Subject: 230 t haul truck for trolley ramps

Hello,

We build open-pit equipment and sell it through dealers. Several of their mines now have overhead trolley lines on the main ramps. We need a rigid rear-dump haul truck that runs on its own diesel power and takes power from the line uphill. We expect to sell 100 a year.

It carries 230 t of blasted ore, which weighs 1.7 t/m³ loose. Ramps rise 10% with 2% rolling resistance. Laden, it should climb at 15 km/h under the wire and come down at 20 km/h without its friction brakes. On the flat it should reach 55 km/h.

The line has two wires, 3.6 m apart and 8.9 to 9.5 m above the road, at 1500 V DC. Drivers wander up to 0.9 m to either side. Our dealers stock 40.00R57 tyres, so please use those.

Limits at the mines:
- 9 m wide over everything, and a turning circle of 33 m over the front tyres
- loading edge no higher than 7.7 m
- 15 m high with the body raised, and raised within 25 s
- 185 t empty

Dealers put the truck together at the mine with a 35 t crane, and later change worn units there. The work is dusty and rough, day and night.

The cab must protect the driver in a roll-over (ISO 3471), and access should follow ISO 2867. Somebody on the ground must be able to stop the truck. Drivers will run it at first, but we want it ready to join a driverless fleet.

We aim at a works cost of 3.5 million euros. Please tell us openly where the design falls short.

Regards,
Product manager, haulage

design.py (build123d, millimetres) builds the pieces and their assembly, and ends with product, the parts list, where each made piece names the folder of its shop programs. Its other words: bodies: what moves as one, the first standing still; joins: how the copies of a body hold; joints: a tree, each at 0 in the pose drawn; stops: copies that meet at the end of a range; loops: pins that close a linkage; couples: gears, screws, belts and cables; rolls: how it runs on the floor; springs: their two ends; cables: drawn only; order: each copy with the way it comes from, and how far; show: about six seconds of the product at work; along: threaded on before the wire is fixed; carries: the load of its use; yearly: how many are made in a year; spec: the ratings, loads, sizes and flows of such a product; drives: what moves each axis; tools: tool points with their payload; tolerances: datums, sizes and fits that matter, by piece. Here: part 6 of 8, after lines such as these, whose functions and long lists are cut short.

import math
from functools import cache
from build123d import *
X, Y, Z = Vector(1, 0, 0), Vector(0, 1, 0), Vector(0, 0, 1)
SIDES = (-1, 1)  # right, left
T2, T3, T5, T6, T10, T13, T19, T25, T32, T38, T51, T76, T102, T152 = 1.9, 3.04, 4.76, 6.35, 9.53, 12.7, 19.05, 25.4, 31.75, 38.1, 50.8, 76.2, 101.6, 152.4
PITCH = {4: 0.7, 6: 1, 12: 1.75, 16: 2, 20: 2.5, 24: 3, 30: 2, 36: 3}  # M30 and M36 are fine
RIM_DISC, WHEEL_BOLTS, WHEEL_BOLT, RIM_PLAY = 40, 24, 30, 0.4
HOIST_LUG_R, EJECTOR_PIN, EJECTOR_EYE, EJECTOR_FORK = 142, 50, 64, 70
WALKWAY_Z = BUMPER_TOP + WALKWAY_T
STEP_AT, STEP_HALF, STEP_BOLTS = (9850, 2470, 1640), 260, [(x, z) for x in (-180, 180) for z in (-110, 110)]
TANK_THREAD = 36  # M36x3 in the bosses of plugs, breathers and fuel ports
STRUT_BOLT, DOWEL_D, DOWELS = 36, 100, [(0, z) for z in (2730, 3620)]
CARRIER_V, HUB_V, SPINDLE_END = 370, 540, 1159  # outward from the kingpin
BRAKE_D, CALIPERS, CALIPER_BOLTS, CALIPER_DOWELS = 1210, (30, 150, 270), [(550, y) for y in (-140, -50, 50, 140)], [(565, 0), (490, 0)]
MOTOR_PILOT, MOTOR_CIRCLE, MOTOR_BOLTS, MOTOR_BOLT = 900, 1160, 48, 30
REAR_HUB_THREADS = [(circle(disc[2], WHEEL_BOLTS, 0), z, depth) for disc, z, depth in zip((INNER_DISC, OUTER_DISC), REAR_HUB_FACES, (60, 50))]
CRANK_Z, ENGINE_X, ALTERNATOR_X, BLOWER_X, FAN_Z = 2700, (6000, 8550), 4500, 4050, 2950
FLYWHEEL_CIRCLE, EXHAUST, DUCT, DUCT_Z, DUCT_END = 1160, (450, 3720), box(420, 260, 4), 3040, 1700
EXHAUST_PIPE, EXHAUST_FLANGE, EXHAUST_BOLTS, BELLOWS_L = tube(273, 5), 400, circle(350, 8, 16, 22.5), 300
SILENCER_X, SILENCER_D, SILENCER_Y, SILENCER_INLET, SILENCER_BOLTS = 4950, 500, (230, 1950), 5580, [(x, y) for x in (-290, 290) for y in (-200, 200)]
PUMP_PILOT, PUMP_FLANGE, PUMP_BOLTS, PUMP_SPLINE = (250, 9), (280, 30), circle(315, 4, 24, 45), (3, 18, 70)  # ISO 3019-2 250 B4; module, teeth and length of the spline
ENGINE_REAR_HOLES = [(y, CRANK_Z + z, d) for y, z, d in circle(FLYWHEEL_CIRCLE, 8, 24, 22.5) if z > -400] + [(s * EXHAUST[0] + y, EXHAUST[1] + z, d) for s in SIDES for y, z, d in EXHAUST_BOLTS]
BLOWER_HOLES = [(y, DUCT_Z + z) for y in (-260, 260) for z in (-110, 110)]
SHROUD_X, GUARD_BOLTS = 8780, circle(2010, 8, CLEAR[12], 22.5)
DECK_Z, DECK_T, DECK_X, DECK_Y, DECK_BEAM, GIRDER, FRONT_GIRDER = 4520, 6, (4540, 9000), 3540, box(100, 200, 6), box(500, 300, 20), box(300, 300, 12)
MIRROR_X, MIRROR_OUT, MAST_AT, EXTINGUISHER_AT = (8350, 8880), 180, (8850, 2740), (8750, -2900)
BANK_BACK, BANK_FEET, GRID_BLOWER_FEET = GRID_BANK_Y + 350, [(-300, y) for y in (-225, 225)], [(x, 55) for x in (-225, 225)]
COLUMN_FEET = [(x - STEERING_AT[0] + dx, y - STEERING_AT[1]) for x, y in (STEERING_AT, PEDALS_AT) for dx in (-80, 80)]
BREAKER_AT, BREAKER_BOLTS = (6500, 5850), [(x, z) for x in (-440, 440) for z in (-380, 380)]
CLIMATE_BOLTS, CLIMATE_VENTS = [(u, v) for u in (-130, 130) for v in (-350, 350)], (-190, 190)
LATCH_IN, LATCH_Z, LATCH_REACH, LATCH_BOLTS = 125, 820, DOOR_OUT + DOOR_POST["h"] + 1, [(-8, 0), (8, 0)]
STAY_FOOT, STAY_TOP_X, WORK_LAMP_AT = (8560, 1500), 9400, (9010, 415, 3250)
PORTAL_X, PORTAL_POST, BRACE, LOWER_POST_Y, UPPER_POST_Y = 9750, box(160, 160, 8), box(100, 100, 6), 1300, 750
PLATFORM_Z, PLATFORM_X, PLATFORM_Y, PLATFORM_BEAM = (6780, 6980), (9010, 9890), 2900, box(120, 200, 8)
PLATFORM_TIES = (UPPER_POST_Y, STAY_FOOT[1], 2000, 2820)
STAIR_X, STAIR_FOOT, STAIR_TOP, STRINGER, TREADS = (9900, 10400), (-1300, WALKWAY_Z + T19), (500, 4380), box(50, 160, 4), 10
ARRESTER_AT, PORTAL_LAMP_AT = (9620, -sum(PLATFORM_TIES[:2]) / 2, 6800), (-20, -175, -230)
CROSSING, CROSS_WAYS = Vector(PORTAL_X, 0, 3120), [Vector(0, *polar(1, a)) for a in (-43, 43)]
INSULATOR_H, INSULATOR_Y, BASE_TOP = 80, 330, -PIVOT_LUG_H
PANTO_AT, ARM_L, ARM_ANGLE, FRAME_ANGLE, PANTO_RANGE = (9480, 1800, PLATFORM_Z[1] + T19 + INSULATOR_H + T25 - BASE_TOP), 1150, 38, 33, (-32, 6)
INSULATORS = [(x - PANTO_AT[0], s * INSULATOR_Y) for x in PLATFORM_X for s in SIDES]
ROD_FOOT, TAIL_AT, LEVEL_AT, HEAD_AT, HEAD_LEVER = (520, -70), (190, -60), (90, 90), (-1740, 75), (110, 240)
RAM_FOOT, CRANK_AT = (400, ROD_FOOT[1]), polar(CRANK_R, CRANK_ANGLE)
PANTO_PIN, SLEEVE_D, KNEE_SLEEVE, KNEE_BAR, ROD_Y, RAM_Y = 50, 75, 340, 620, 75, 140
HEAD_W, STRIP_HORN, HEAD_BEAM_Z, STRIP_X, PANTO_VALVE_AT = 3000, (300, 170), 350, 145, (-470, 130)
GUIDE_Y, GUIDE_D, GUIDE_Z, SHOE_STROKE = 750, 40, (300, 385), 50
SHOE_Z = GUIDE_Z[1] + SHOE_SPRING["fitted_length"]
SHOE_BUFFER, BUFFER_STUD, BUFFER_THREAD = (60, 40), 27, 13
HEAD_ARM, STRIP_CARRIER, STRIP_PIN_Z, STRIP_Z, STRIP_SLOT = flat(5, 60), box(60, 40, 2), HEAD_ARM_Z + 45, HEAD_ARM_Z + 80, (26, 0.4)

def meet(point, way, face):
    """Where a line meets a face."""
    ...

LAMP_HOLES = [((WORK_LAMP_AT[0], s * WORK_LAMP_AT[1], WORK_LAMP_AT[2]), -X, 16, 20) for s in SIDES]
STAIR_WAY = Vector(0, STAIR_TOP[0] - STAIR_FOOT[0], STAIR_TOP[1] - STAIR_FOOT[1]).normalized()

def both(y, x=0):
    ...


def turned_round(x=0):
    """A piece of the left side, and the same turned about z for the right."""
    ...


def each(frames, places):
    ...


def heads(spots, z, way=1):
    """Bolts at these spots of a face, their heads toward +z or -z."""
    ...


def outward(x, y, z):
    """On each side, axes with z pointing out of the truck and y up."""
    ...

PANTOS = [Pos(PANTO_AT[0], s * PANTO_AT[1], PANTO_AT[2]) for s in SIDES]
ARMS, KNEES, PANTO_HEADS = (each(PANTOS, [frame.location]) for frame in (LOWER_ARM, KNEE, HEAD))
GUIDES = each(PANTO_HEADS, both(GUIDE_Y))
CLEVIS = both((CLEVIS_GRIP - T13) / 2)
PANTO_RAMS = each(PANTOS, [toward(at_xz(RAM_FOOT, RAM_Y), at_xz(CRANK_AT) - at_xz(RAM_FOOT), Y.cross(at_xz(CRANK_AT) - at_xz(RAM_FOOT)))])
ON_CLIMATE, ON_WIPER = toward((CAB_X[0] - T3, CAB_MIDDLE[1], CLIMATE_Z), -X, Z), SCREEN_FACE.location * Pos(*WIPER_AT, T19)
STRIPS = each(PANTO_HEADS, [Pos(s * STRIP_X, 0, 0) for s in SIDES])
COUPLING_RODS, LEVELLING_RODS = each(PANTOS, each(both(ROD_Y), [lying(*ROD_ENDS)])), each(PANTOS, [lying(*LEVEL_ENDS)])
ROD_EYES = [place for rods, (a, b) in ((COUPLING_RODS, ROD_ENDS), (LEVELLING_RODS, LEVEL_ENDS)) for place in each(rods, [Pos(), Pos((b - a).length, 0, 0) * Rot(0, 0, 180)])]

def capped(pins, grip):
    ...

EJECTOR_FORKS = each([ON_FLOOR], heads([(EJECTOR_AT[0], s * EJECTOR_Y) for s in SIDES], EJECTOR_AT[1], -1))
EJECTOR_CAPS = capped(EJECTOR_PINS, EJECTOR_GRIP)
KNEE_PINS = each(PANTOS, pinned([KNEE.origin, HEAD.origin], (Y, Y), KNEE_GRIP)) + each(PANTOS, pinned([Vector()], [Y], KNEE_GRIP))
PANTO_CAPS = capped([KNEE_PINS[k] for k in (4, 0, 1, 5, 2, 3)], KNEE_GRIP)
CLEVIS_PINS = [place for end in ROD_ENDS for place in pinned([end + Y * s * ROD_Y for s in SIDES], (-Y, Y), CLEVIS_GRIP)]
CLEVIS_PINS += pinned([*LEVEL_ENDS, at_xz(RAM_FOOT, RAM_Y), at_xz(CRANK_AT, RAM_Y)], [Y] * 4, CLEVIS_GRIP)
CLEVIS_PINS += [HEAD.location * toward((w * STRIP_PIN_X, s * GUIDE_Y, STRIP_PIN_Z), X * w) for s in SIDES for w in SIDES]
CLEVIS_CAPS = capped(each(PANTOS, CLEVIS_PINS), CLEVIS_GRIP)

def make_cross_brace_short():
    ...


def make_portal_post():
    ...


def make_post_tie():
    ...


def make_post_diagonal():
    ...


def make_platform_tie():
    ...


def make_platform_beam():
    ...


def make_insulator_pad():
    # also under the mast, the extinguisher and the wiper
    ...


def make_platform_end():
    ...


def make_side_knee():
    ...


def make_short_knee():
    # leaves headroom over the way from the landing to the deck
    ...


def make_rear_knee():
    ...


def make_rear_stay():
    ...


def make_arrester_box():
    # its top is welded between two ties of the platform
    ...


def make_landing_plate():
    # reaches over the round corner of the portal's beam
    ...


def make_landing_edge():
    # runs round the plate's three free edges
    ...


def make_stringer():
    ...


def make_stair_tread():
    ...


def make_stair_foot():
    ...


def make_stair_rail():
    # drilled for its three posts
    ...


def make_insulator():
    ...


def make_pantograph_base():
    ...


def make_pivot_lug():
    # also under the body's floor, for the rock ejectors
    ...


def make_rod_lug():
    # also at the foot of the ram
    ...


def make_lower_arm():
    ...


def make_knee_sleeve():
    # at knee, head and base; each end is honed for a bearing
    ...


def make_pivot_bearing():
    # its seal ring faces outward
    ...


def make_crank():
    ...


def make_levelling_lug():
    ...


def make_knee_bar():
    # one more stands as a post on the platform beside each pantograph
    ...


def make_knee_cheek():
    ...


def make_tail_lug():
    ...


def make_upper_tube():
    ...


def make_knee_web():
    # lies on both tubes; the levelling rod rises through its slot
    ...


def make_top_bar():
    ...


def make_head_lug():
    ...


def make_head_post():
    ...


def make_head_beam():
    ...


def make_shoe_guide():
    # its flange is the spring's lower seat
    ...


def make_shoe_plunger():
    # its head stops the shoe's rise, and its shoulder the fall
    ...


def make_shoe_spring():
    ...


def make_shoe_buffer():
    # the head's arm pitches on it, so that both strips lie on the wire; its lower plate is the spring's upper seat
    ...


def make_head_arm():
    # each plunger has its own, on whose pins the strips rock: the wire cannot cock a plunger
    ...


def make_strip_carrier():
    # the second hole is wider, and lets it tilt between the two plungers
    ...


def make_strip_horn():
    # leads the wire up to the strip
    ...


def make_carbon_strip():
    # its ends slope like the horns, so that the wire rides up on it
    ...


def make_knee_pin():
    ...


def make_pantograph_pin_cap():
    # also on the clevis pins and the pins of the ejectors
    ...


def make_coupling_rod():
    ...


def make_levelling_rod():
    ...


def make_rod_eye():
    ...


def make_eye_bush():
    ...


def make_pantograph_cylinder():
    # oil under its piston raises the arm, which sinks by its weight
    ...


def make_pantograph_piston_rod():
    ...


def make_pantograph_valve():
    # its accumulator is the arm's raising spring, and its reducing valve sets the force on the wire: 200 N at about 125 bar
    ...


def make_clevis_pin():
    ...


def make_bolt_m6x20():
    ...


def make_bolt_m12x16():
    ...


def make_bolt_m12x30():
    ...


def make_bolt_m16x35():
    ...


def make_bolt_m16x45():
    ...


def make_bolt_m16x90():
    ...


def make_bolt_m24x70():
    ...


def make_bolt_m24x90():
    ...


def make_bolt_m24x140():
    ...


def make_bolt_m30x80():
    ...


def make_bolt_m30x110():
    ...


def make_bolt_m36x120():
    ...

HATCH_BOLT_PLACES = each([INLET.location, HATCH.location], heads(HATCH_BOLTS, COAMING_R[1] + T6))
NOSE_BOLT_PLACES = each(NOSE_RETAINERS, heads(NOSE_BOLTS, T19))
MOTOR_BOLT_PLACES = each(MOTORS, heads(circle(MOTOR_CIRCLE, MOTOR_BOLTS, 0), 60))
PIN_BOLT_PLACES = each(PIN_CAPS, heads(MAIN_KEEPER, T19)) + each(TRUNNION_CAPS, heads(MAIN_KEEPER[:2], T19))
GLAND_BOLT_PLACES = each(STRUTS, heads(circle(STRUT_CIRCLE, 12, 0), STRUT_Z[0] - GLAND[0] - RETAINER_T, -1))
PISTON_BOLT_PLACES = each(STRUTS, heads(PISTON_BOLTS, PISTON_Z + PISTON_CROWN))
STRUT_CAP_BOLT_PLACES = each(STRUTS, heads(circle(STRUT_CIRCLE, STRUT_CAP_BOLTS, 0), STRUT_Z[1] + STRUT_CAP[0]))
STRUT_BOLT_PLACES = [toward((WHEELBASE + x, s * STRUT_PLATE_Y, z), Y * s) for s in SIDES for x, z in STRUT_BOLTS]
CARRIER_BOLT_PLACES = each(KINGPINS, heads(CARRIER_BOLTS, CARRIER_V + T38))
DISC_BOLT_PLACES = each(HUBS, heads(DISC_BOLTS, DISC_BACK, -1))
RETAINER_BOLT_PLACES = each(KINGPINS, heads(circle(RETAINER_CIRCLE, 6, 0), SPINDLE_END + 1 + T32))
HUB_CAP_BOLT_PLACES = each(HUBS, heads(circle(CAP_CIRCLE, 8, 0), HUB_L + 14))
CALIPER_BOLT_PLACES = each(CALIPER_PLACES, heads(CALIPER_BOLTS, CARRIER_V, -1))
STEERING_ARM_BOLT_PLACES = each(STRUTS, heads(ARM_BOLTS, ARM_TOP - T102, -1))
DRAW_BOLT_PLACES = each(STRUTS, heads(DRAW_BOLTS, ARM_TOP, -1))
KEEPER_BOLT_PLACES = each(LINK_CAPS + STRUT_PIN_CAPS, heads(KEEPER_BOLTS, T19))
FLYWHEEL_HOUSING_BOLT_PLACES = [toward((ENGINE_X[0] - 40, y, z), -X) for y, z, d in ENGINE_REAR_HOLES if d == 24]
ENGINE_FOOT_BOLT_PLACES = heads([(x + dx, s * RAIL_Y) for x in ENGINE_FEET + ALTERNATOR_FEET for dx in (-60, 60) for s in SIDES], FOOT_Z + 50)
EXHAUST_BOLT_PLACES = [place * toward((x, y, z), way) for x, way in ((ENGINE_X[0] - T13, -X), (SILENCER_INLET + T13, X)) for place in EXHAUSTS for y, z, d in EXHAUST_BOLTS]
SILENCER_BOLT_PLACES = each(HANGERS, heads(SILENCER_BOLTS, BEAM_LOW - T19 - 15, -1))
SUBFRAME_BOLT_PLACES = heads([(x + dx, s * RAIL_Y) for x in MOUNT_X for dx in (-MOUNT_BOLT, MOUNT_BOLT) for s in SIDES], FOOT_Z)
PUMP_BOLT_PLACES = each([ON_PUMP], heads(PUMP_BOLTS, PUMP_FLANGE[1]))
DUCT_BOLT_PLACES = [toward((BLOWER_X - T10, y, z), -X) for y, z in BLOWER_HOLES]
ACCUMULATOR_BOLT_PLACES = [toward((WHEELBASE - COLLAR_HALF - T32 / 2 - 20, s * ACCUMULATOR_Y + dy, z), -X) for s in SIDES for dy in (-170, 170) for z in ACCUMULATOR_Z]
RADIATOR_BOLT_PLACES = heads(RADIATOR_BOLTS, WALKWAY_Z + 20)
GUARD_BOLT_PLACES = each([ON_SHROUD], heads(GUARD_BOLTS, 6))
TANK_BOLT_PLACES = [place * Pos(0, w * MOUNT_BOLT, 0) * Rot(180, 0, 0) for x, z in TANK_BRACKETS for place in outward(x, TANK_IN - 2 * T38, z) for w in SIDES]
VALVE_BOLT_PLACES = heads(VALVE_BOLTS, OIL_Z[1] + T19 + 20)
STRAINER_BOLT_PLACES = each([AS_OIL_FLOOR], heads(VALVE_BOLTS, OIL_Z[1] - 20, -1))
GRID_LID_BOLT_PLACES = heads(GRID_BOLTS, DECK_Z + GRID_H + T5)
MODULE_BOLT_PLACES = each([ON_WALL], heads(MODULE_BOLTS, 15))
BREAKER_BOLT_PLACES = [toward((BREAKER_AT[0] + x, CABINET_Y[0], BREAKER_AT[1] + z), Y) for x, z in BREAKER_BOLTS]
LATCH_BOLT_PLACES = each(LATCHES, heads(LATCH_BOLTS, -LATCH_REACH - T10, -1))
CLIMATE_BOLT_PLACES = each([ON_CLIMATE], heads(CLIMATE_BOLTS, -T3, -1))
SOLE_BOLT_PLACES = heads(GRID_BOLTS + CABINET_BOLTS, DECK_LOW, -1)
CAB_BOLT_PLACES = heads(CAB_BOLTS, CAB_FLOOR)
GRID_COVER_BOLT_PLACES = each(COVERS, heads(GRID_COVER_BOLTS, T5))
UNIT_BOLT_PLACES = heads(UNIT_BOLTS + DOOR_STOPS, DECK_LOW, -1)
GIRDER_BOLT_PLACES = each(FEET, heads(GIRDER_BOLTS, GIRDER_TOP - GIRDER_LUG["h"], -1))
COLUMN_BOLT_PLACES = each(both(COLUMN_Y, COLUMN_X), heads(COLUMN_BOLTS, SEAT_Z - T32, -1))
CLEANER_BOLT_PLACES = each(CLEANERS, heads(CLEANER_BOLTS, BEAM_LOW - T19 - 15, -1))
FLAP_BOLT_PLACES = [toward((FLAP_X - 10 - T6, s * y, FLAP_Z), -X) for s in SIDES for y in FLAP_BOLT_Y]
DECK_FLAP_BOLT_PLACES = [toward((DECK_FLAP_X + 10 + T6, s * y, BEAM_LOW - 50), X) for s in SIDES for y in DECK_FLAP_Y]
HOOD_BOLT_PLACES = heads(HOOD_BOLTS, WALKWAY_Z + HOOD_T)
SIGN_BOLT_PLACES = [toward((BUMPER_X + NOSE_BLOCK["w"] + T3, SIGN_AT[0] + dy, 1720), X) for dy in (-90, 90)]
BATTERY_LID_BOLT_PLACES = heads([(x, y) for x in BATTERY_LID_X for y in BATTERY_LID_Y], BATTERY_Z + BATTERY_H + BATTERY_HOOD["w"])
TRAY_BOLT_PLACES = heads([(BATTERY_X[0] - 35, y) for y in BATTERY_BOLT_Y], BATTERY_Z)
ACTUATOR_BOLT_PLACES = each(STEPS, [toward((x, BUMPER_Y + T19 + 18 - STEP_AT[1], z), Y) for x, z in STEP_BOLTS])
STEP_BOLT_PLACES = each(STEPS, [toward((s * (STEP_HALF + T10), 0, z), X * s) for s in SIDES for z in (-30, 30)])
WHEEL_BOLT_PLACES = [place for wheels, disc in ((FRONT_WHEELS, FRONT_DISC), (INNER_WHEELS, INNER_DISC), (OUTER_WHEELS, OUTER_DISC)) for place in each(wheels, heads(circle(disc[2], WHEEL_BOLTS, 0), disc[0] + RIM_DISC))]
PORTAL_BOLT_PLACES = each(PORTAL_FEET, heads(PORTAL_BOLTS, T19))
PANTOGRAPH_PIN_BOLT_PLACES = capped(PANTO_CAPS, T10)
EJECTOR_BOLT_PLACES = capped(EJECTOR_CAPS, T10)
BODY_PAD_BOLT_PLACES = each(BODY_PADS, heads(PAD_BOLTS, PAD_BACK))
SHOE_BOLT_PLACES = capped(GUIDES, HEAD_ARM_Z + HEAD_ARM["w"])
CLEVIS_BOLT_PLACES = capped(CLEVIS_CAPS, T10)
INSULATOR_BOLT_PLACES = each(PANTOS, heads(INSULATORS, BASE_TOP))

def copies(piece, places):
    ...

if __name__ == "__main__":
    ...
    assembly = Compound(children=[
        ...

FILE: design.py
        *copies(make_cross_brace_short(), [Pos(), Pos(CROSSING) * Rot(180, 0, 0) * Pos(-CROSSING)]),  # Cross brace short
        *copies(make_portal_post(), both(UPPER_POST_Y)),  # Portal post
        make_post_tie(),  # Post tie-1
        make_post_diagonal(),  # Post diagonal-1
        *copies(make_platform_tie(), [place for y in PLATFORM_TIES for place in both(y)]),  # Platform tie
        *copies(make_platform_beam(), [Pos(x, 0, 0) for x in PLATFORM_X]),  # Platform beam
        *copies(make_insulator_pad(), each(PANTOS, heads(INSULATORS, PLATFORM_Z[1] - PANTO_AT[2])) + heads([MAST_AT, EXTINGUISHER_AT], DECK_Z) + capped([ON_WIPER], -T19)),  # Insulator pad
        *copies(make_platform_end(), both(PLATFORM_Y + T6 / 2)),  # Platform end
        make_side_knee(),  # Side knee-1
        make_short_knee(),  # Short knee-1
        *copies(make_rear_knee(), both(UPPER_POST_Y)),  # Rear knee
        *copies(make_rear_stay(), both(STAY_FOOT[1])),  # Rear stay
        Pos(ARRESTER_AT) * make_arrester_box(),  # Arrester box-1
        make_landing_plate(),  # Landing plate-1
        make_landing_edge(),  # Landing edge-1
        *copies(make_stringer(), [Pos(x, 0, 0) for x in STAIR_X]),  # Stringer
        *copies(make_stair_tread(), [Pos(meet((0, *STAIR_FOOT), STAIR_WAY, Plane.XY.offset(WALKWAY_Z - 20 + (DECK_Z - WALKWAY_Z) * k / (TREADS + 1)))) for k in range(1, TREADS + 1)]),  # Stair tread
        make_stair_foot(),  # Stair foot-1
        *copies(make_stair_rail(), [Pos(x, 0, 0) for x in STAIR_X]),  # Stair rail
        *copies(make_insulator(), each(PANTOS, heads(INSULATORS, BASE_TOP - T25 - INSULATOR_H))),  # Insulator
        *copies(make_pantograph_base(), PANTOS),  # Pantograph base
        *copies(make_pivot_lug(), each(PANTOS, both(KNEE_SLEEVE / 2 + 1 + T19 / 2)) + each(EJECTOR_FORKS, both((EJECTOR_FORK + T19) / 2))),  # Pivot lug
        *copies(make_rod_lug(), each(PANTOS, each(both(ROD_Y, ROD_FOOT[0]) + [Pos(RAM_FOOT[0], RAM_Y, 0)], CLEVIS))),  # Rod lug
        *copies(make_lower_arm(), ARMS),  # Lower arm
        *copies(make_knee_sleeve(), KNEES + PANTO_HEADS + PANTOS),  # Knee sleeve
        *copies(make_pivot_bearing(), each(KNEES + PANTO_HEADS + PANTOS, outward(0, KNEE_SLEEVE / 2, 0))),  # Pivot bearing
        *copies(make_crank(), each(PANTOS, each([Pos(0, RAM_Y, 0)], CLEVIS))),  # Crank
        *copies(make_levelling_lug(), each(ARMS, CLEVIS)),  # Levelling lug
        *copies(make_knee_bar(), each(KNEES, [Pos(TAIL_AT[0], 0, HEAD_AT[1])]) + [Pos(PLATFORM_X[0] - PLATFORM_BEAM["w"] / 2 - 35, s * PANTO_AT[1] - 550, PLATFORM_Z[0] + KNEE_BAR / 2) * Rot(90, 0, 0) for s in SIDES]),  # Knee bar
        *copies(make_knee_cheek(), each(KNEES, both(KNEE_SLEEVE / 2 + 1 + T19 / 2))),  # Knee cheek
        *copies(make_tail_lug(), each(KNEES, each(both(ROD_Y), CLEVIS))),  # Tail lug
        *copies(make_upper_tube(), each(KNEES, [Pos(0, 0, HEAD_AT[1]) * Rot(a, 0, 0) for a in (0, 180)])),  # Upper tube
        *copies(make_knee_web(), KNEES),  # Knee web
        *copies(make_top_bar(), KNEES),  # Top bar
        *copies(make_head_lug(), each(KNEES, both(KNEE_SLEEVE / 2 + 1 + T19 / 2))),  # Head lug
        *copies(make_head_post(), each(PANTO_HEADS, CLEVIS)),  # Head post
        *copies(make_head_beam(), PANTO_HEADS),  # Head beam
        *copies(make_shoe_guide(), GUIDES),  # Shoe guide
        *copies(make_shoe_plunger(), GUIDES),  # Shoe plunger
        *copies(make_shoe_spring(), capped(GUIDES, GUIDE_Z[1])),  # Shoe spring
        *copies(make_shoe_buffer(), capped(GUIDES, SHOE_Z)),  # Shoe buffer
        *copies(make_head_arm(), GUIDES),  # Head arm
        *copies(make_strip_carrier(), STRIPS),  # Strip carrier
        *copies(make_strip_horn(), each(STRIPS, turned_round())),  # Strip horn
        *copies(make_carbon_strip(), capped(STRIPS, STRIP_Z)),  # Carbon strip
        *copies(make_knee_pin(), KNEE_PINS),  # Knee pin
        *copies(make_pantograph_pin_cap(), PANTO_CAPS + EJECTOR_CAPS + CLEVIS_CAPS),  # Pantograph pin cap
        *copies(make_coupling_rod(), COUPLING_RODS),  # Coupling rod
        *copies(make_levelling_rod(), LEVELLING_RODS),  # Levelling rod
        *copies(make_rod_eye(), ROD_EYES),  # Rod eye
        *copies(make_eye_bush(), ROD_EYES),  # Eye bush
        *copies(make_pantograph_cylinder(), PANTO_RAMS),  # Pantograph cylinder
        *copies(make_pantograph_piston_rod(), PANTO_RAMS),  # Pantograph piston rod
        *copies(make_pantograph_valve(), each(PANTOS, heads([PANTO_VALVE_AT], BASE_TOP))),  # Pantograph valve
        *copies(make_clevis_pin(), each(PANTOS, CLEVIS_PINS)),  # Clevis pin
        *copies(make_bolt_m6x20(), GRID_COVER_BOLT_PLACES + LATCH_BOLT_PLACES),  # Bolt M6x20
        *copies(make_bolt_m12x16(), SHOE_BOLT_PLACES),  # Bolt M12x16
        *copies(make_bolt_m12x30(), PANTOGRAPH_PIN_BOLT_PLACES + EJECTOR_BOLT_PLACES + GUARD_BOLT_PLACES + BREAKER_BOLT_PLACES
                + SIGN_BOLT_PLACES + HATCH_BOLT_PLACES + BATTERY_LID_BOLT_PLACES + MODULE_BOLT_PLACES + STEP_BOLT_PLACES + HUB_CAP_BOLT_PLACES + CLEVIS_BOLT_PLACES + CLIMATE_BOLT_PLACES),  # Bolt M12x30
        *copies(make_bolt_m16x35(), CLEANER_BOLT_PLACES + DECK_FLAP_BOLT_PLACES + ACTUATOR_BOLT_PLACES + PORTAL_BOLT_PLACES + SILENCER_BOLT_PLACES + SOLE_BOLT_PLACES + BODY_PAD_BOLT_PLACES
                + UNIT_BOLT_PLACES + HOOD_BOLT_PLACES + TRAY_BOLT_PLACES + DUCT_BOLT_PLACES + RADIATOR_BOLT_PLACES + VALVE_BOLT_PLACES + FLAP_BOLT_PLACES + STRAINER_BOLT_PLACES + GRID_LID_BOLT_PLACES),  # Bolt M16x35
        *copies(make_bolt_m16x45(), ACCUMULATOR_BOLT_PLACES + INSULATOR_BOLT_PLACES + EXHAUST_BOLT_PLACES + KEEPER_BOLT_PLACES + NOSE_BOLT_PLACES),  # Bolt M16x45
        *copies(make_bolt_m16x90(), STRUT_CAP_BOLT_PLACES + GLAND_BOLT_PLACES),  # Bolt M16x90
        *copies(make_bolt_m24x70(), CARRIER_BOLT_PLACES + DISC_BOLT_PLACES + CALIPER_BOLT_PLACES + CAB_BOLT_PLACES + COLUMN_BOLT_PLACES + TANK_BOLT_PLACES
                + RETAINER_BOLT_PLACES + FLYWHEEL_HOUSING_BOLT_PLACES + PIN_BOLT_PLACES + PUMP_BOLT_PLACES),  # Bolt M24x70
        *copies(make_bolt_m24x90(), SUBFRAME_BOLT_PLACES + ENGINE_FOOT_BOLT_PLACES + PISTON_BOLT_PLACES + GIRDER_BOLT_PLACES + DRAW_BOLT_PLACES),  # Bolt M24x90
        *copies(make_bolt_m24x140(), STEERING_ARM_BOLT_PLACES),  # Bolt M24x140
        *copies(make_bolt_m30x80(), WHEEL_BOLT_PLACES),  # Bolt M30x80
        *copies(make_bolt_m30x110(), MOTOR_BOLT_PLACES),  # Bolt M30x110
        *copies(make_bolt_m36x120(), STRUT_BOLT_PLACES),  # Bolt M36x120
    ])

S355, WEAR, CRMO, CAST, IRON = "structural steel S355", "wear steel 450 HB", "alloy steel 42CrMo4", "cast steel", "cast iron"
YELLOW, PALE, DUSTED, GREY, DUSTY, BLACK, RED = (f"#{c} paint" for c in ("e0a82e", "e6c27c", "cdb683", "b6b4a6", "55554f", "24282e", "b5312a"))
WHEEL_GREY, STEP_GREY, STAIR_GREY, GRILLE_GREY, MOTOR_GREY, RAIL_BROWN, SCREEN = (f"#{c} paint" for c in ("96968e", "84857f", "4a4f58", "30353c", "6d7378", "46382a", "5e5a56"))
STEEL, RUBBER, TYRE_GREY, FLAP_GREY, FLAP_DARK, GLASS = "steel", "black rubber", "#54585b rubber", "#8b9094 rubber", "#4a4e54 rubber", "#12161c plastic"
WHEEL_MOTOR = "motorised wheel: 1100 kW induction motor, planetary reducer 32:1, disc brakes"
TYRE_ON_RIM = "tyre 40.00R57 on five-piece rim 57 x 29"
HOIST_RAM, STEERING_RAM, PANTO_RAM = "three-stage hydraulic cylinder 344/290/236 x 2640, 170 bar, spherical eyes lined with PTFE fabric", "hydraulic cylinder 150/90 x 660, eyes for bearings 160 x 70, 190 bar", "single-acting hydraulic cylinder 50/35 x 93, eye ends lined with PTFE fabric, 170 bar"
REAR_STRUT, STEP_DRIVE = "nitrogen-over-oil suspension strut 260 x 239, spherical eyes lined with PTFE fabric", "hydraulic rotary actuator 180 degrees, 1500 N m, with holding valve"
NOSE_BEARING, LINK_BEARING = "spherical plain bearing 150 x 290, long inner ring, lined with PTFE fabric, sealed on both sides", "spherical plain bearing 90 x 160, long inner ring, lined with PTFE fabric, sealed on both sides"
INNER_ROLLERS, OUTER_ROLLERS = "taper roller bearing 32972, 360 x 480 x 76", "taper roller bearing 32044, 220 x 340 x 76"
DOOR_LATCH, WIPER, SHOE_GUIDE = "weld-on quarter-turn handle with key lock and sprung detents, 6 N m", "worm-geared wiper motor 24 V 100 W with arm and blade, M16 stud", "weld-in guide 40 with a captive plunger 20 in dry bushes, 50 stroke"
DOOR_HINGES = "weld-on torque hinge 100 x 24 with captive pin and 90 degree stop, 20 N m"


def thread(d, start, run, male=False):
    return {"male": male, "d": d, "pitch": PITCH[d], "from": list(start), "to": list(Vector(start) + run)}


def tapped(d, spots, z, depth):
    return [thread(d, (*spot[:2], z), Z * depth) for spot in spots]


def studded(d, length):
    return [thread(d, (0, 0, 0), Z * -length, True)]


def named(text):
    """Names, with runs of copies written as Bolt-1..8."""
    names = []
    for item in text.split(", "):
        kind, _, numbers = item.rpartition("-")
        first, _, last = numbers.partition("..")
        names += [f"{kind}-{k}" for k in range(int(first), int(last) + 1)] if last else [item]
    return names


def made(material, finish, names):
    return {name: {"folder": name.lower().replace(" ", "_"), "material": material, "finish": finish} for name in named(names)}


def standard(sizes):
    return {f"Bolt {size}": {"bought": f"ISO4017 {size}"} for size in named(sizes)}


def bought(what, kg, finish, threads=None, material=None):
    return {"bought": what, "grams": kg * 1000, "finish": finish, **({"threads": threads} if threads else {}), **({"material": material} if material else {})}


PIECES = {
    **made(S355, DUSTY, "Rail flange low, Rail flange belly, Rail web horn, Rail web front, Rail web middle, Rail web belly, Rail web rise, Rail web arch, Rail web tail, "
           "Rail flange front, Rail flange hump, Rail flange tail, Hinge boss, Torque tube, Tail tube, Front tie, Steering anchor, Nose lug, Nose gusset, Strut top lug, Link top post, Trunnion boss, "
           "Collar cheek, Collar inner wall, Collar outer wall, Strut pad, Collar cap, Engine pad, Tank bracket, Tank bracket plate, Axle shell long, Axle shell short, Axle flange, Axle diaphragm, Axle ring, "
           "Nose cheek, Nose eye, Nose retainer, Nose chord, Nose wing, Strut foot lug, Link foot post, Link post gusset, Coaming, Hatch cover, Inlet cover, Transverse link, Brake carrier, "
           "Steering arm, Steering jaw, Jaw wall, Tie rod tube, Tie rod end, Tie rod eye, Subframe rail, Subframe tie, Fuel tank lid, Fuel tank side, Fuel tank back, Fuel tank baffle, Fuel tank end, Tank splash guard, "
           "Oil tank shell, Oil tank lid, Return pipe, Tank boss, Deck girder, Girder lug, Girder foot, Silencer hanger, Flap strip, Sling lug"),
    **made(CRMO, DUSTY, "Hoist trunnion, Knuckle"),
    **made(S355, PALE, "Bumper, Outrigger, Bumper tie, Bumper end, Bumper nose, Tow horn, Tow horn shell, Tow boss, Tow hook, Battery tray, Battery box end, Battery box lid, "
           "Battery bar, Guard lip"),
    **made(S355, STEP_GREY, "Walkway, Deck plate grid, Deck plate right, Deck plate cabinet, Deck plate middle, Deck plate cab, Deck plate left, Hood top, Ladder landing, Step rail long, "
           "Step rail short, Step tread, Step grab rail, Bumper grab rail"),
    **made(S355, YELLOW, "Column, Column cap, Column wing, Flap arm, Strut tube, Strut saddle, Strut plate, Strut cap, Seal retainer, Deck beam, Front girder, Front girder foot, Deck end beam, Deck side beam, "
           "Cab bearer, Cab seat, Cleaner hanger, Stay pad, Cable guard, Grid end, Grid side, Grid cover, Cabinet sole, Cabinet wall right, "
           "Cabinet wall left, Cabinet side right, Cabinet side left, Cabinet rail, Cabinet roof, Cabinet door, Door post, Door frame, Cab door, Cab sole, Cab cowl, Cab lower panel, Front rib, "
           "Front belt, Canopy beam, Canopy rib, Canopy plate, Knee brace, Spill guard, Guard riser, Guard gusset"),
    **made(CRMO, STEEL, "Nose pin, Link pin, Hinge pin, Hoist pin, Ejector pin, Knee pin, Clevis pin, Strut dowel"),
    **made(S355, STEEL, "Rebound collar, Valve ring, Brake disc, Bearing retainer, Link pin cap, Hinge pin cap, Pantograph pin cap"),
    **made("spring steel", "zinc steel", "Shoe spring"),
    **made(IRON, YELLOW, "Strut gland"),
    **made(CRMO, "chrome", "Strut rod"),
    **made(IRON, STEEL, "Strut piston"),
    **made(CAST, WHEEL_GREY, "Front hub"),
    **made(IRON, WHEEL_GREY, "Front hub cap"),
    **made(S355, BLACK, "Exhaust flange, Exhaust pipe, Mirror arm, Post foot, Handrail post, Handrail long, Knee rail long, Handrail short, Knee rail short, Handrail narrow, "
           "Cab post, Cab header, Cab window panel, Cab quarter panel, Cab roof, Latch tongue, "
           "Grille rail, Grille mullion, Ladder rail, Ladder rung, Rock ejector, Portal beam, Portal leg, Portal foot, Cross brace long, Cross brace short, Portal post, Post tie, "
           "Post diagonal, Platform tie, Platform beam, Insulator pad, Platform end, Side knee, Short knee, Rear knee, Stair rail, Pantograph base, Pivot lug, "
           "Rod lug"),
    **made(S355, MOTOR_GREY, "Duct flange, Air duct, Duct end"),
    **made(S355, GREY, "Filter head, Service box side, Service box front, Grid screen frame, Floor nose, Hinge lug, Hoist lug, Front side rib, Middle side rib, Tail side rib, "
           "Sill cap, Bolster cap, Hoist bracket, Hoist tie plate, Tail corner, Side doubler, Doubler cap, Top rail, Top rail apron"),
    **made(S355, RAIL_BROWN, "Hood side, Rear stay, Lower arm, Knee sleeve, Crank, Levelling lug, Coupling rod, Rod eye"),
    **made(S355, SCREEN, "Grid screen, Grid lid"),
    **made("FR4", "green plastic", "Interface card"),
    **made("rubber", FLAP_GREY, "Mud flap"),

    **made("rubber", FLAP_DARK, "Deck flap"),
    **made(S355, GRILLE_GREY, "Grille"),
    **made(S355, RED, "Stop sign"),
    **made(WEAR, GREY, "Sill, Sill tail, Bolster, Floor plate, Side plate front, Side plate second, Side plate third, Side plate fourth, Side plate fifth, Side plate tail"),
    **made(WEAR, YELLOW, "Front wall"),
    **made(S355, DUSTED, "Front post, Knee cover, Knee plate"),
    **made(S355, STAIR_GREY, "Landing plate, Landing edge, Stringer, Stair tread, Stair foot, Knee bar, Knee cheek, Tail lug, Upper tube, Knee web, Top bar, Head lug, Head post, Head beam, "
           "Head arm, Strip carrier, Strip horn, Levelling rod"),
    **made(CRMO, STEEL, "Strut pin"),
    **made(S355, STEEL, "Strut pin cap"),
    **standard("M6x20, M12x16, M12x30, M16x35, M16x45, M16x90, M24x70, M24x90, M24x140"),
    "Bolt M30x80": bought("hexagon bolt ISO 8676 M30x2 x 80, class 10.9", 0.71, "zinc steel", studded(WHEEL_BOLT, 80)),
    "Bolt M30x110": bought("hexagon bolt ISO 8676 M30x2 x 110, class 10.9", 0.86, "zinc steel", studded(MOTOR_BOLT, 110)),
    "Bolt M36x120": bought("hexagon bolt ISO 8676 M36x3 x 120, class 10.9", 1.42, "zinc steel", studded(STRUT_BOLT, 120)),
    "Hinge bush": bought("self-lubricating bronze bush 180 x 210 x 150", 11, "bronze"),
    "Seated switch": bought("inductive proximity switch 24 V, 30 across, 15 range, on an M16 foot", 0.15, BLACK, studded(16, 20)),
    "Nose bearing ring": bought(NOSE_BEARING, 16, STEEL),
    "Nose bearing ball": bought(NOSE_BEARING, 26, STEEL),
    "Motor frame": bought(WHEEL_MOTOR, 3285, YELLOW),
    "Motor stator": bought(WHEEL_MOTOR, 2160, "blackened steel"),
    "Motor rotor": bought(WHEEL_MOTOR, 1630, STEEL),
    "Planet carrier": bought(WHEEL_MOTOR, 230, STEEL),
    "First planet": bought(WHEEL_MOTOR, 41, STEEL),
    "Planet": bought(WHEEL_MOTOR, 185, STEEL),
    "Ring gear": bought(WHEEL_MOTOR, 440, STEEL),
    "Rear hub": bought(WHEEL_MOTOR, 3590, WHEEL_GREY, [one for spots, z, depth in REAR_HUB_THREADS for one in tapped(WHEEL_BOLT, spots, z, -depth)]),
    "Motor brake caliper": bought(WHEEL_MOTOR, 45, BLACK),
    "Motor speed sensor": bought(WHEEL_MOTOR, 0.4, BLACK),
    "Rear hub cap": bought(WHEEL_MOTOR, 60, WHEEL_GREY),
    "Rear strut barrel": bought(REAR_STRUT, 290, YELLOW),
    "Rear strut rod": bought(REAR_STRUT, 300, "chrome"),
    "Rear strut ball": bought(REAR_STRUT, 17, STEEL),
    "Strut seal": bought("rod seal 300 x 325 x 20, NBR and fabric", 0.3, RUBBER, material="rubber NBR"),
    "Strut bush": bought("wrapped bronze guide bush with oil pockets, 300 x 305 x 100", 2, "bronze"),
    "Strut wiper": bought("rod wiper 300 x 316 x 10, NBR", 0.1, RUBBER, material="rubber NBR"),
    "Strut O ring": bought("O-ring 330 x 7, NBR 90", 0.05, RUBBER, material="rubber NBR"),
    "Charging valve": bought("nitrogen charging valve with an oil filling port, M16", 0.3, "brass", studded(16, 20)),
    "Wheel speed sensor": bought("wheel speed sensor 24 V, M16", 0.2, BLACK, studded(16, 20)),
    "Inner bearing cup": bought(INNER_ROLLERS, 12, STEEL),
    "Inner bearing cone": bought(INNER_ROLLERS, 25, STEEL),
    "Hub seal": bought("shaft seal 400 x 500 x 25, NBR", 2.5, RUBBER, material="rubber NBR"),
    "Outer bearing cup": bought(OUTER_ROLLERS, 8, STEEL),
    "Outer bearing cone": bought(OUTER_ROLLERS, 16, STEEL),
    "Bearing shim": bought("laminated steel shim for a 220 bore, 1 thick, peels in steps of 0.05", 0.27, STEEL),
    "Dowel pin": bought("hardened and ground steel dowel pin 25 m6 x 80", 0.31, STEEL),
    "Front caliper": bought("dry disc brake caliper, six pistons, 172 bar", 95, BLACK, tapped(24, CALIPER_BOLTS, CARRIER_V + T38, 60)),
    "Link bearing ring": bought(LINK_BEARING, 3, STEEL),
    "Link bearing ball": bought(LINK_BEARING, 3, STEEL),
    "Steering cylinder": bought(STEERING_RAM, 105, YELLOW),
    "Steering rod": bought(STEERING_RAM, 80, "chrome"),
    "Engine": bought("V16 diesel engine 60 L, 1865 kW at 1900 rpm, with fan", 9590, DUSTY, [thread(d, (ENGINE_X[0], y, z), X * 45) for y, z, d in ENGINE_REAR_HOLES]),
    "Alternator": bought("traction alternator 1800 kW, three-phase, with in-line blower and splined pump drive", 4000, MOTOR_GREY,
                         [thread(16, (BLOWER_X, y, z), X * 40) for y, z in BLOWER_HOLES] + [thread(d, (BLOWER_X, y, CRANK_Z + z), X * 48) for y, z, d in PUMP_BOLTS]),
    "Silencer": bought("lagged twin exhaust silencer DN 250, 500 x 3900, with a stainless bellows at each inlet", 400, BLACK,
                       [thread(d, (SILENCER_INLET, s * EXHAUST[0] + y, EXHAUST[1] + z), X * -35) for s in SIDES for y, z, d in EXHAUST_BOLTS]),
    "Pump stack": bought("tandem hoist gear pump 1000 L/min with steering piston pump, flange ISO 3019-2 250 B4, spline 60 x 3 x 18", 260, BLACK),
    "Accumulator": bought("piston accumulator 60 L, 210 bar, with straps", 230, BLACK),
    "Radiator": bought("radiator with charge-air cooler and fan shroud, 1400 kW", 2300, BLACK, [thread(12, (SHROUD_X, y, FAN_Z + z), X * 20) for y, z, d in GUARD_BOLTS]),
    "Fan guard": bought("half of a welded wire fan guard 2050, wires 30 apart", 18, BLACK),
    "Hoist barrel": bought(HOIST_RAM, 330, YELLOW),
    "Hoist first stage": bought(HOIST_RAM, 220, "chrome"),
    "Hoist second stage": bought(HOIST_RAM, 180, "chrome"),
    "Hoist rod": bought(HOIST_RAM, 250, "chrome"),
    "Hoist ball": bought(HOIST_RAM, 15, STEEL),
    "Fuel receiver": bought("weld-on fast-fill fuel receiver 2 inch, with cap", 2, DUSTY, material=S355),
    "Fuel filter": bought("fuel filter with water trap, two ports in its head, M24 stud", 14, STEP_GREY, studded(24, 24)),
    "Tank plug": bought("drain plug M36x3 with sealing ring", 0.4, BLACK, studded(TANK_THREAD, 24)),
    "Tank breather": bought("tank breather with filter, M36x3, bore 28, 1500 L/min", 0.9, BLACK, studded(TANK_THREAD, 24)),
    "Suction strainer": bought("suction strainer 1300 L/min with flange and a stub for a 150 hose", 16, STEEL),
    "Valve block": bought("hydraulic valve block for hoist, parking brakes, steps and pantographs, 24 V, with the steering's flow amplifier, the brakes' relay valves and a stop valve that applies the service brakes when its current is cut", 150, BLACK),
    "Resistor bank": bought("retarding resistor bank 1500 kW, 1500 V, seven stainless elements", 520, "stainless steel", tapped(16, BANK_FEET, 0, 35)),
    "Grid blower": bought("axial grid blower 650, 5 m3/s at 1.8 kPa, with 15 kW DC motor", 190, MOTOR_GREY, tapped(16, GRID_BLOWER_FEET, 0, 35)),
    "Phase module": bought("IGBT phase module 3300 V 1500 A with gate driver, on a ducted heat sink for 0.43 m3/s", 85, "aluminium"),
    "Link capacitor": bought("DC link capacitor bank 2000 V 12 mF", 110, MOTOR_GREY),
    "Rectifier": bought("three-phase diode rectifier 2000 V 2500 A with fuses and earth-fault monitor, on a ducted heat sink for 0.43 m3/s", 130, "aluminium"),
    "Fuse box": bought("fuse, relay and terminal box 24 V 125 A with CAN input", 9, BLACK),
    "Card standoff": bought("brass card pillar, 15 high, M4 stud and thread", 0.005, "brass", studded(4, 8) + tapped(4, [(0, 0)], 15, -10)),
    "Card screw": {"bought": "ISO4762 M4x8"},
    "Line breaker": bought("trolley line breaker box 1800 V 2700 A with line reactor and precharge resistor, 24 V coil", 560, YELLOW, tapped(12, BREAKER_BOLTS, 0, 30)),
    "Seat": bought("sprung seat with belt", 45, BLACK, tapped(16, [(x, 0) for x in (-80, 80)], 0, 35)),
    "Steering column": bought("tilting steering column with wheel, hydrostatic steering unit 500 cm3, dual-circuit hydraulic brake treadle, 24 V accelerator and stalk switches", 54, BLACK, tapped(16, COLUMN_FEET, 0, 35)),
    "Dash": bought("dash with display, drive controller and stop button, 24 V", 60, BLACK, tapped(16, [(0, y) for y in (-250, 250)], 0, 35)),
    "Door hinge pin": bought(DOOR_HINGES, 1.1, BLACK, material=S355),
    "Door hinge socket": bought(DOOR_HINGES, 0.4, BLACK, material=S355),
    "Latch housing": bought(DOOR_LATCH, 0.4, BLACK, material=S355),
    "Latch handle": bought(DOOR_LATCH, 1, BLACK, tapped(6, LATCH_BOLTS, -LATCH_REACH, 15)),
    "Cab glass": bought("tinted safety glass 1450 x 850 x 6", 18.5, GLASS, material="glass"),
    "Door glass": bought("tinted safety glass 610 x 710 x 6", 6.5, GLASS, material="glass"),
    "Door seal": bought("self-adhesive closed-cell foam door seal 20 x 4.5", 0.1, RUBBER, material="foam"),
    "Climate unit": bought("cab climate unit 24 V 50 A: dust filter, pressuriser, heater and 3.5 kW cooler", 48, YELLOW, tapped(12, CLIMATE_BOLTS, 0, 30)),
    "Wiper motor": bought(WIPER, 2.5, BLACK, studded(16, 18)),
    "Wiper arm": bought(WIPER, 0.6, BLACK),
    "Grommet": bought("push-in cable grommet for a 90 hole, 85 bore", 0.05, RUBBER, material="rubber EPDM"),
    "Door stop": bought("magnetic door holder 160 N, 60 x 80, with M16 insert", 0.4, BLACK, tapped(16, [(0, 0)], 0, 35)),
    "Air cleaner": bought("twin dry air cleaner with dust cups and number board", 260, YELLOW, [thread(d, at, way * depth) for at, way, d, depth in LAMP_HOLES]),
    "Mirror right": bought("convex mirror 600 x 700 with its bracket, M24 stem", 24, BLACK, studded(24, 24)),
    "Mirror left": bought("flat mirror 240 x 560, M24 stem", 9, BLACK, studded(24, 24)),
    "Fire extinguisher": bought("fire extinguisher 9 kg in a foot bracket, M16", 15, "#96453a paint", studded(16, 18)),
    "Radio mast": bought("mesh radio mast with GNSS antenna, 24 V, M16", 6, BLACK, studded(16, 18)),
    "Marker lamp": bought("amber marker lamp 24 V 5 W, M6 stud", 0.3, "#a8681c plastic", studded(6, 8)),
    "Tail lamp": bought("LED rear lamp 24 V 40 W: tail and stop, retard, turn and reversing, M16 stud", 3, RED, studded(16, 24)),
    "Sounder": bought("electronic horn and reversing alarm 24 V 20 W, 112 dB, M16 stud", 1, BLACK, studded(16, 16)),
    "Headlamp": bought("LED headlamp 24 V 60 W, M16 stud", 1.8, "#f4f4ec plastic", studded(16, 16)),
    "Stop button": bought("emergency stop button, latching, 24 V 3 A, M16", 0.2, RED, studded(16, 18)),
    "Radar": bought("obstacle radar 24 V, M16 stud", 2.5, BLACK, studded(16, 16)),
    "Battery": bought("lead-acid battery 12 V 225 Ah, EN 50342-4 size C", 58, "black plastic"),
    "Battery isolator": bought("two-pole battery isolator 24 V 500 A with a 125 A fused outlet, M16 stud", 2, RED, studded(16, 20)),
    "Step actuator": bought(STEP_DRIVE, 45, STEP_GREY),
    "Step shaft": bought(STEP_DRIVE, 25, STEEL, [thread(12, (s * STEP_HALF, 0, z), X * -s * 30) for s in SIDES for z in (-30, 30)]),
    "Front rim base": bought(TYRE_ON_RIM, 1455, WHEEL_GREY),
    "Inner rim base": bought(TYRE_ON_RIM, 1405, WHEEL_GREY),
    "Outer rim base": bought(TYRE_ON_RIM, 1475, WHEEL_GREY),
    "Tyre": bought(TYRE_ON_RIM, 3800, TYRE_GREY, material="rubber NR"),
    "Body pad": bought("laminated body pad 600 x 260 x 40, bonded to a steel back", 18, RUBBER),
    "Arrester box": bought("weld-on steel box with surge arresters for two poles, 1800 V DC", 65, YELLOW, [thread(16, PORTAL_LAMP_AT, Y * 20)], S355),
    "Insulator": bought("post insulator 3 kV, 80 high, M16 stud and insert", 2.2, "#cfc8b4 plastic", studded(16, 18) + tapped(16, [(0, 0)], INSULATOR_H, -35)),
    "Pivot bearing": bought("needle roller bearing 50 x 62 x 40 with its seal ring (NK 50/35, G 50), greased", 0.25, STEEL),
    "Eye bush": bought("wrapped steel bush lined with PTFE, 25 x 28 x 15", 0.014, STEEL),
    "Carbon strip": bought("carbon contact strip 2200 x 50 x 25, with bevelled ends and conductive adhesive", 5, "#202020 plastic"),
    "Shoe guide": bought(SHOE_GUIDE, 0.7, STEEL, material=S355),
    "Shoe plunger": bought(SHOE_GUIDE, 0.8, STEEL, tapped(12, [(0, 0)], SHOE_Z, -30)),
    "Shoe buffer": bought("bonded rubber buffer 60 x 40, 55 Shore A, with M12 stud and thread in its steel end plates", 0.25, RUBBER, studded(12, BUFFER_STUD) + tapped(12, [(0, 0)], SHOE_BUFFER[1], -BUFFER_THREAD)),
    "Pantograph cylinder": bought(PANTO_RAM, 2.3, BLACK),
    "Pantograph piston rod": bought(PANTO_RAM, 2.1, "chrome"),
    "Pantograph valve": bought("reducing and relieving valve with a 1 L diaphragm accumulator, M16 stud", 7, BLACK, studded(16, 20)),
}
DOOR_NAMES = ("right cab door", "left cab door", "cabinet door 1", "cabinet door 2", "cabinet door 3")
DOOR_LEAVES = named("Cab door-1..2, Cabinet door-1..3")
BODIES = {
    "axle": "Axle shell long-1..2, Axle shell short-1..2, Axle flange-1..2, Axle diaphragm-1..2, Axle ring-1..4, Nose cheek-1..2, Nose eye-1, Nose chord-1, Nose chord-2, Nose wing-1..2, Strut foot lug-1..5, "
        "Link foot post-1, Link post gusset-1..2, Coaming-1..2, Hatch cover-1, Inlet cover-1, Bolt M12x30-23..30, Nose bearing ring-1, Nose retainer-1..2, Bolt M16x45-85..108, Motor frame-1..2, Motor stator-1..2, "
        "Motor brake caliper-1..6, Motor speed sensor-1..2, Bolt M30x110-1..96, "
        "Rear strut ball-1, Rear strut ball-3, Strut pin-1, Strut pin-3, Strut pin cap-1, Strut pin cap-3, Bolt M16x45-73..75, Bolt M16x45-79..81, Link bearing ball-1, Link pin-1, Link pin cap-1, Bolt M16x45-49..51",
    "right rotor": "Motor rotor-1", "left rotor": "Motor rotor-2",
    "right carrier": "Planet carrier-1", "left carrier": "Planet carrier-2",
    **{f"{side} first planet {p}": f"First planet-{3 * k + p}" for k, side in enumerate(("right", "left")) for p in (1, 2, 3)},
    **{f"{side} planet {p}": f"Planet-{3 * k + p}" for k, side in enumerate(("right", "left")) for p in (1, 2, 3)},
    "right rear wheel": "Ring gear-1, Rear hub-1, Rear hub cap-1, Inner rim base-1, Outer rim base-1, Tyre-3, Tyre-5, Bolt M30x80-49..72, Bolt M30x80-97..120",
    "left rear wheel": "Ring gear-2, Rear hub-2, Rear hub cap-2, Inner rim base-2, Outer rim base-2, Tyre-4, Tyre-6, Bolt M30x80-73..96, Bolt M30x80-121..144",
    "right knuckle": "Strut rod-1, Rebound collar-1, Strut piston-1, Bolt M24x90-25..30, Knuckle-1, Brake carrier-1, Bolt M24x70-1..24, Dowel pin-1..12, Dowel pin-49..54, Dowel pin-61..72, "
        "Wheel speed sensor-1, Inner bearing cone-1, Outer bearing cone-1, Bearing shim-1, Bearing retainer-1, Bolt M24x70-157..162, Front caliper-1..3, Bolt M24x70-97..108, "
        "Steering arm-1, Steering jaw-1, Jaw wall-1, Bolt M24x140-1..12, Bolt M24x90-61..64, Link bearing ball-3, Link bearing ball-6, Link pin-3, Link pin-6, Link pin cap-3, "
        "Link pin cap-6, Bolt M16x45-55..57, Bolt M16x45-64..66",
    "left knuckle": "Strut rod-2, Rebound collar-2, Strut piston-2, Bolt M24x90-31..36, Knuckle-2, Brake carrier-2, Bolt M24x70-25..48, Dowel pin-13..24, Dowel pin-55..60, Dowel pin-73..84, "
        "Wheel speed sensor-2, Inner bearing cone-2, Outer bearing cone-2, Bearing shim-2, Bearing retainer-2, Bolt M24x70-163..168, Front caliper-4..6, Bolt M24x70-109..120, "
        "Steering arm-2, Steering jaw-2, Jaw wall-2, Bolt M24x140-13..24, Bolt M24x90-65..68, Link bearing ball-4, Link bearing ball-8, Link pin-4, Link pin-8, Link pin cap-4, "
        "Link pin cap-8, Bolt M16x45-58..60, Bolt M16x45-70..72",
    "dump body": "Bolt M24x70-178..189, Hinge pin cap-2..5, Hoist ball-3..4, Sill-1..2, Bolster-1..14, Floor plate-1..12, Floor nose-1..2, Hinge lug-1..4, Hoist lug-1..4, Pivot lug-5..8, Sling lug-1..4, "
        "Sill tail-1..2, Sill cap-1..4, Bolster cap-1..14, Hoist bracket-1..4, Hoist tie plate-1..2, "
        "Front wall-1..6, Side plate front-1..2, Side plate second-1..2, Side plate third-1..2, Side plate fourth-1..2, Side plate fifth-1..2, Side plate tail-1..2, "
        "Front post-1..2, Front side rib-1..2, Middle side rib-1..2, Tail side rib-1..2, Tail corner-1..2, Side doubler-1..2, Doubler cap-1..2, "
        "Front rib-1..4, Front belt-1..5, Canopy beam-1..2, Top rail-1..2, Canopy rib-1..4, Canopy plate-1..6, Knee brace-1..2, Knee cover-1..2, Top rail apron-1..2, "
        "Knee plate-1..2, Spill guard-1..2, Guard lip-1..2, Guard riser-1..2, Guard gusset-1..4, Body pad-1..8, Bolt M16x35-57..72, Hinge pin-1..2, "
        "Hoist pin-1..2, Ejector pin-1..2, Pantograph pin cap-7..8, Bolt M12x30-7..8",
    "right strut barrel": "Rear strut barrel-1", "left strut barrel": "Rear strut barrel-2", "right strut rod": "Rear strut rod-1", "left strut rod": "Rear strut rod-2",
    "transverse link": "Transverse link-1, Link bearing ring-1..2",
    "right valve ring": "Valve ring-1", "left valve ring": "Valve ring-2",
    "right front wheel": "Front hub-1, Inner bearing cup-1, Hub seal-1, Outer bearing cup-1, Brake disc-1, Bolt M24x70-49..72, Dowel pin-25..36, Front hub cap-1, Bolt M12x30-85..92, Front rim base-1, "
        "Tyre-1, Bolt M30x80-1..24",
    "left front wheel": "Front hub-2, Inner bearing cup-2, Hub seal-2, Outer bearing cup-2, Brake disc-2, Bolt M24x70-73..96, Dowel pin-37..48, Front hub cap-2, Bolt M12x30-93..100, Front rim base-2, "
        "Tyre-2, Bolt M30x80-25..48",
    "tie rod": "Tie rod tube-1, Tie rod end-1..2, Tie rod eye-1..2, Link bearing ring-3..4", "right steering barrel": "Steering cylinder-1, Link bearing ring-5", "left steering barrel": "Steering cylinder-2, Link bearing ring-7",
    "right steering rod": "Steering rod-1, Link bearing ring-6", "left steering rod": "Steering rod-2, Link bearing ring-8", "right hoist barrel": "Hoist barrel-1", "left hoist barrel": "Hoist barrel-2",
    "right first stage": "Hoist first stage-1", "left first stage": "Hoist first stage-2", "right second stage": "Hoist second stage-1", "left second stage": "Hoist second stage-2",
    "right hoist rod": "Hoist rod-1", "left hoist rod": "Hoist rod-2",
    **{name: f"{skin}, Door frame-{n}, Door hinge socket-{2 * n - 1}..{2 * n}, Latch housing-{n}" + f", Door glass-{n}" * (n < 3) for n, (name, skin) in enumerate(zip(DOOR_NAMES, DOOR_LEAVES), 1)},
    **{f"{name} latch": f"Latch handle-{n}, Latch tongue-{n}, Bolt M6x20-{15 + 2 * n}..{16 + 2 * n}" for n, name in enumerate(DOOR_NAMES, 1)},
    "right step": "Step shaft-1, Step rail long-1..2, Step tread-1..5, Step grab rail-1..2, Bolt M12x30-77..80",
    "left step": "Step shaft-2, Step rail short-1..2, Step tread-6..8, Ladder rung-24, Bolt M12x30-81..84", "wiper": "Wiper arm-1", "right ejector": "Rock ejector-1", "left ejector": "Rock ejector-2",
    "right lower arm": "Lower arm-1, Knee sleeve-5, Knee sleeve-1, Pivot bearing-1..2, Pivot bearing-9..10, Crank-1..2, Levelling lug-1..2, Clevis pin-5, Pantograph pin cap-13, Bolt M12x30-105, Clevis pin-8, Pantograph pin cap-16, Bolt M12x30-108",
    "left lower arm": "Lower arm-2, Knee sleeve-6, Knee sleeve-2, Pivot bearing-3..4, Pivot bearing-11..12, Crank-3..4, Levelling lug-3..4, Clevis pin-17, Pantograph pin cap-25, Bolt M12x30-117, Clevis pin-20, Pantograph pin cap-28, Bolt M12x30-120",
    "right head": "Knee sleeve-3, Pivot bearing-5..6, Head post-1..2, Head beam-1, Shoe guide-1..2, Shoe spring-1..2, Clevis pin-6, Pantograph pin cap-14, Bolt M12x30-106",
    "right plunger 1": "Shoe plunger-1, Shoe buffer-1, Head arm-1, Bolt M12x16-1, Clevis pin-9..10, Pantograph pin cap-17..18, Bolt M12x30-109..110", "right strip 1": "Strip carrier-1, Strip horn-1..2, Carbon strip-1",
    "right plunger 2": "Shoe plunger-2, Shoe buffer-2, Head arm-2, Bolt M12x16-2, Clevis pin-11..12, Pantograph pin cap-19..20, Bolt M12x30-111..112", "right strip 2": "Strip carrier-2, Strip horn-3..4, Carbon strip-2",
    "left head": "Knee sleeve-4, Pivot bearing-7..8, Head post-3..4, Head beam-2, Shoe guide-3..4, Shoe spring-3..4, Clevis pin-18, Pantograph pin cap-26, Bolt M12x30-118",
    "left plunger 1": "Shoe plunger-3, Shoe buffer-3, Head arm-3, Bolt M12x16-3, Clevis pin-21..22, Pantograph pin cap-29..30, Bolt M12x30-121..122", "left strip 1": "Strip carrier-3, Strip horn-5..6, Carbon strip-3",
    "left plunger 2": "Shoe plunger-4, Shoe buffer-4, Head arm-4, Bolt M12x16-4, Clevis pin-23..24, Pantograph pin cap-31..32, Bolt M12x30-123..124", "left strip 2": "Strip carrier-4, Strip horn-7..8, Carbon strip-4",
    "right upper frame": "Knee bar-1, Knee cheek-1..2, Tail lug-1..4, Upper tube-1..2, Knee web-1, Top bar-1, Head lug-1..2, Knee pin-1..2, Pantograph pin cap-2..3, Bolt M12x30-2..3, "
        "Clevis pin-3..4, Pantograph pin cap-11..12, Bolt M12x30-103..104",
    "left upper frame": "Knee bar-2, Knee cheek-3..4, Tail lug-5..8, Upper tube-3..4, Knee web-2, Top bar-2, Head lug-3..4, Knee pin-3..4, Pantograph pin cap-5..6, Bolt M12x30-5..6, "
        "Clevis pin-15..16, Pantograph pin cap-23..24, Bolt M12x30-115..116",
    "right coupling rod 1": "Coupling rod-1, Rod eye-1..2, Eye bush-1..2", "right coupling rod 2": "Coupling rod-2, Rod eye-3..4, Eye bush-3..4", "left coupling rod 1": "Coupling rod-3, Rod eye-5..6, Eye bush-5..6", "left coupling rod 2": "Coupling rod-4, Rod eye-7..8, Eye bush-7..8",
    "right levelling rod": "Levelling rod-1, Rod eye-9..10, Eye bush-9..10", "left levelling rod": "Levelling rod-2, Rod eye-11..12, Eye bush-11..12",
    "right pantograph barrel": "Pantograph cylinder-1", "left pantograph barrel": "Pantograph cylinder-2", "right pantograph rod": "Pantograph piston rod-1",
    "left pantograph rod": "Pantograph piston rod-2",
}

TOP_RAILS, KNEE_RAILS = named("Handrail long-1..9, Handrail short-1..6, Handrail narrow-1..7"), named("Knee rail long-1..9, Knee rail short-1..6, Ladder rung-17..23")

# Each copy, and those that are welded, pressed or glued to it
WELDS = {
    "Rail flange low-1": "Rail web horn-1..2, Rail web front-1..2, Rail web middle-1..2", "Rail flange low-2": "Rail web horn-3..4, Rail web front-3..4, Rail web middle-3..4",
    "Rail flange belly-1": "Rail flange low-1, Rail web middle-1..2, Rail web belly-1..2, Rail web rise-1..2, Rail web arch-1..2, Rail web tail-1..2, Strut top lug-1..2",
    "Rail flange belly-2": "Rail flange low-2, Rail web middle-3..4, Rail web belly-3..4, Rail web rise-3..4, Rail web arch-3..4, Rail web tail-3..4, Rail flange tail-2, "
        "Strut top lug-3..4, Link top post-1",
    "Rail web front-1": "Rail web horn-1, Rail web middle-1, Front tie-2", "Rail web front-2": "Rail web horn-2, Rail web middle-2, Collar cheek-1..2, Collar outer wall-1",
    "Rail web front-3": "Rail web horn-3, Rail web middle-3, Front tie-2", "Rail web front-4": "Rail web horn-4, Rail web middle-4, Collar cheek-3..4, Collar outer wall-2",
    "Rail web belly-1": "Rail web middle-1, Rail web rise-1, Torque tube-1, Hoist trunnion-1",
    "Rail web belly-2": "Rail web middle-2, Rail web rise-2, Hoist trunnion-1, Tank bracket-3, Tank bracket-5",
    "Rail web belly-3": "Rail web middle-3, Rail web rise-3, Torque tube-1, Hoist trunnion-2",
    "Rail web belly-4": "Rail web middle-4, Rail web rise-4, Hoist trunnion-2, Tank bracket-4, Tank bracket-6", "Rail web rise-1": "Rail web arch-1",
    "Rail web rise-2": "Rail web arch-2, Tank bracket-1", "Rail web rise-3": "Rail web arch-3", "Rail web rise-4": "Rail web arch-4, Tank bracket-2",
    "Rail web tail-1": "Rail web arch-1, Hinge boss-1, Tail tube-1", "Rail web tail-2": "Rail web arch-2, Hinge boss-1", "Rail web tail-3": "Rail web arch-3, Hinge boss-2, Tail tube-1",
    "Rail web tail-4": "Rail web arch-4, Hinge boss-2",
    "Rail flange front-1": "Rail web horn-1..2, Rail web front-1..2, Rail web middle-1..2, Rail flange hump-1, Engine pad-1, Engine pad-3, Walkway-1",
    "Rail flange front-2": "Rail web horn-3..4, Rail web front-3..4, Rail web middle-3..4, Rail flange hump-2, Engine pad-2, Engine pad-4, Walkway-1",
    "Rail flange hump-1": "Rail web middle-1..2, Rail web belly-1..2, Rail web rise-1..2, Engine pad-1",
    "Rail flange hump-2": "Rail web middle-3..4, Rail web belly-3..4, Rail web rise-3..4, Rail flange tail-2, Engine pad-2",
    "Rail flange tail-1": "Rail flange belly-1, Rail web rise-1..2, Rail web arch-1..2, Rail web tail-1..2, Rail flange hump-1",
    "Rail flange tail-2": "Rail web rise-3..4, Rail web arch-3..4, Rail web tail-3..4", "Torque tube-1": "Nose lug-1..2", "Front tie-2": "Steering anchor-1",
    "Front tie-1": "Rail web horn-1, Rail web horn-3", "Collar cheek-1": "Collar inner wall-1, Collar outer wall-1, Strut pad-1, Collar cap-1",
    "Collar cheek-2": "Collar inner wall-1, Collar outer wall-1, Strut pad-1, Collar cap-1", "Collar cheek-3": "Collar inner wall-2, Collar outer wall-2, Strut pad-2, Collar cap-2",
    "Collar cheek-4": "Collar inner wall-2, Collar outer wall-2, Strut pad-2, Collar cap-2", "Collar cap-1": "Collar inner wall-1, Strut pad-1",
    "Collar cap-2": "Collar inner wall-2, Strut pad-2", "Tank bracket-1": "Tank bracket plate-1", "Tank bracket-2": "Tank bracket plate-2", "Tank bracket-3": "Tank bracket plate-3",
    "Tank bracket-4": "Tank bracket plate-4", "Tank bracket-5": "Tank bracket plate-5", "Tank bracket-6": "Tank bracket plate-6",
    "Bumper-1": "Rail flange low-1..2, Rail web horn-1..4, Rail flange front-1..2, Bumper tie-1..2, Bumper end-1..2, Walkway-1, Bumper nose-1, Tow horn-1..2",
    "Outrigger-1": "Rail web horn-2, Bumper tie-1, Tow hook-1, Column-1, Column wing-1", "Outrigger-2": "Rail web horn-4, Bumper tie-2, Tow hook-2, Column-2, Column wing-2",
    "Bumper tie-1": "Bumper end-1", "Bumper end-2": "Bumper tie-2, Bumper grab rail-1..2", "Walkway-1": "Rail web horn-1..4, Bumper tie-1..2, Column-1..2, Post foot-43..46",
    "Tow horn-2": "Bumper nose-1", "Tow horn shell-1": "Tow horn-1..2, Tow boss-1..2", "Column-1": "Column cap-1, Column wing-1, Flap arm-1",
    "Column-2": "Column cap-2, Column wing-2, Flap arm-2", "Axle shell long-1": "Axle shell short-1..2, Axle flange-1, Nose cheek-1, Nose wing-1, Link foot post-1, Coaming-1",
    "Axle shell long-2": "Axle flange-2, Strut foot lug-3..4, Coaming-2", "Axle shell short-1": "Axle shell long-2, Axle flange-1, Strut foot lug-1..2, Link foot post-1, Coaming-2",
    "Axle shell short-2": "Axle shell long-2, Axle flange-2, Nose cheek-2, Nose wing-2, Coaming-1", "Nose cheek-1": "Nose eye-1, Nose chord-1, Nose chord-2, Nose wing-1",
    "Nose cheek-2": "Nose eye-1, Nose chord-1, Nose chord-2, Nose wing-2", "Strut tube-1": "Strut saddle-1..3", "Strut tube-2": "Strut saddle-4..6",
    "Strut plate-1": "Strut saddle-1..3", "Strut plate-2": "Strut saddle-4..6", "Tie rod end-1": "Tie rod tube-1, Tie rod eye-1", "Tie rod end-2": "Tie rod tube-1, Tie rod eye-2",
    "Subframe tie-1": "Subframe rail-1..2", "Air duct-1": "Duct flange-1, Duct end-1",
    "Fuel tank lid-1": "Fuel tank end-1..2, Tank boss-1", "Fuel tank lid-2": "Fuel tank end-3..4, Tank boss-2",
    "Fuel tank side-1": "Fuel tank lid-1..2, Fuel tank baffle-1, Fuel tank end-1..4, Fuel receiver-1, Filter head-1..2, Service box side-1..2, Tank splash guard-1, Tank boss-3",
    "Fuel tank back-1": "Fuel tank lid-1..2, Fuel tank baffle-1, Fuel tank end-1..4, Tank boss-4, Engine pad-5..7", "Fuel tank end-1": "Fuel tank baffle-1, Fuel tank end-3",
    "Fuel tank end-2": "Fuel tank baffle-1, Fuel tank end-4", "Filter head-1": "Service box side-1..2", "Filter head-2": "Service box side-1..2",
    "Service box front-1": "Filter head-1..2, Service box side-1..2", "Oil tank shell-1": "Oil tank shell-2..3, Oil tank lid-2",
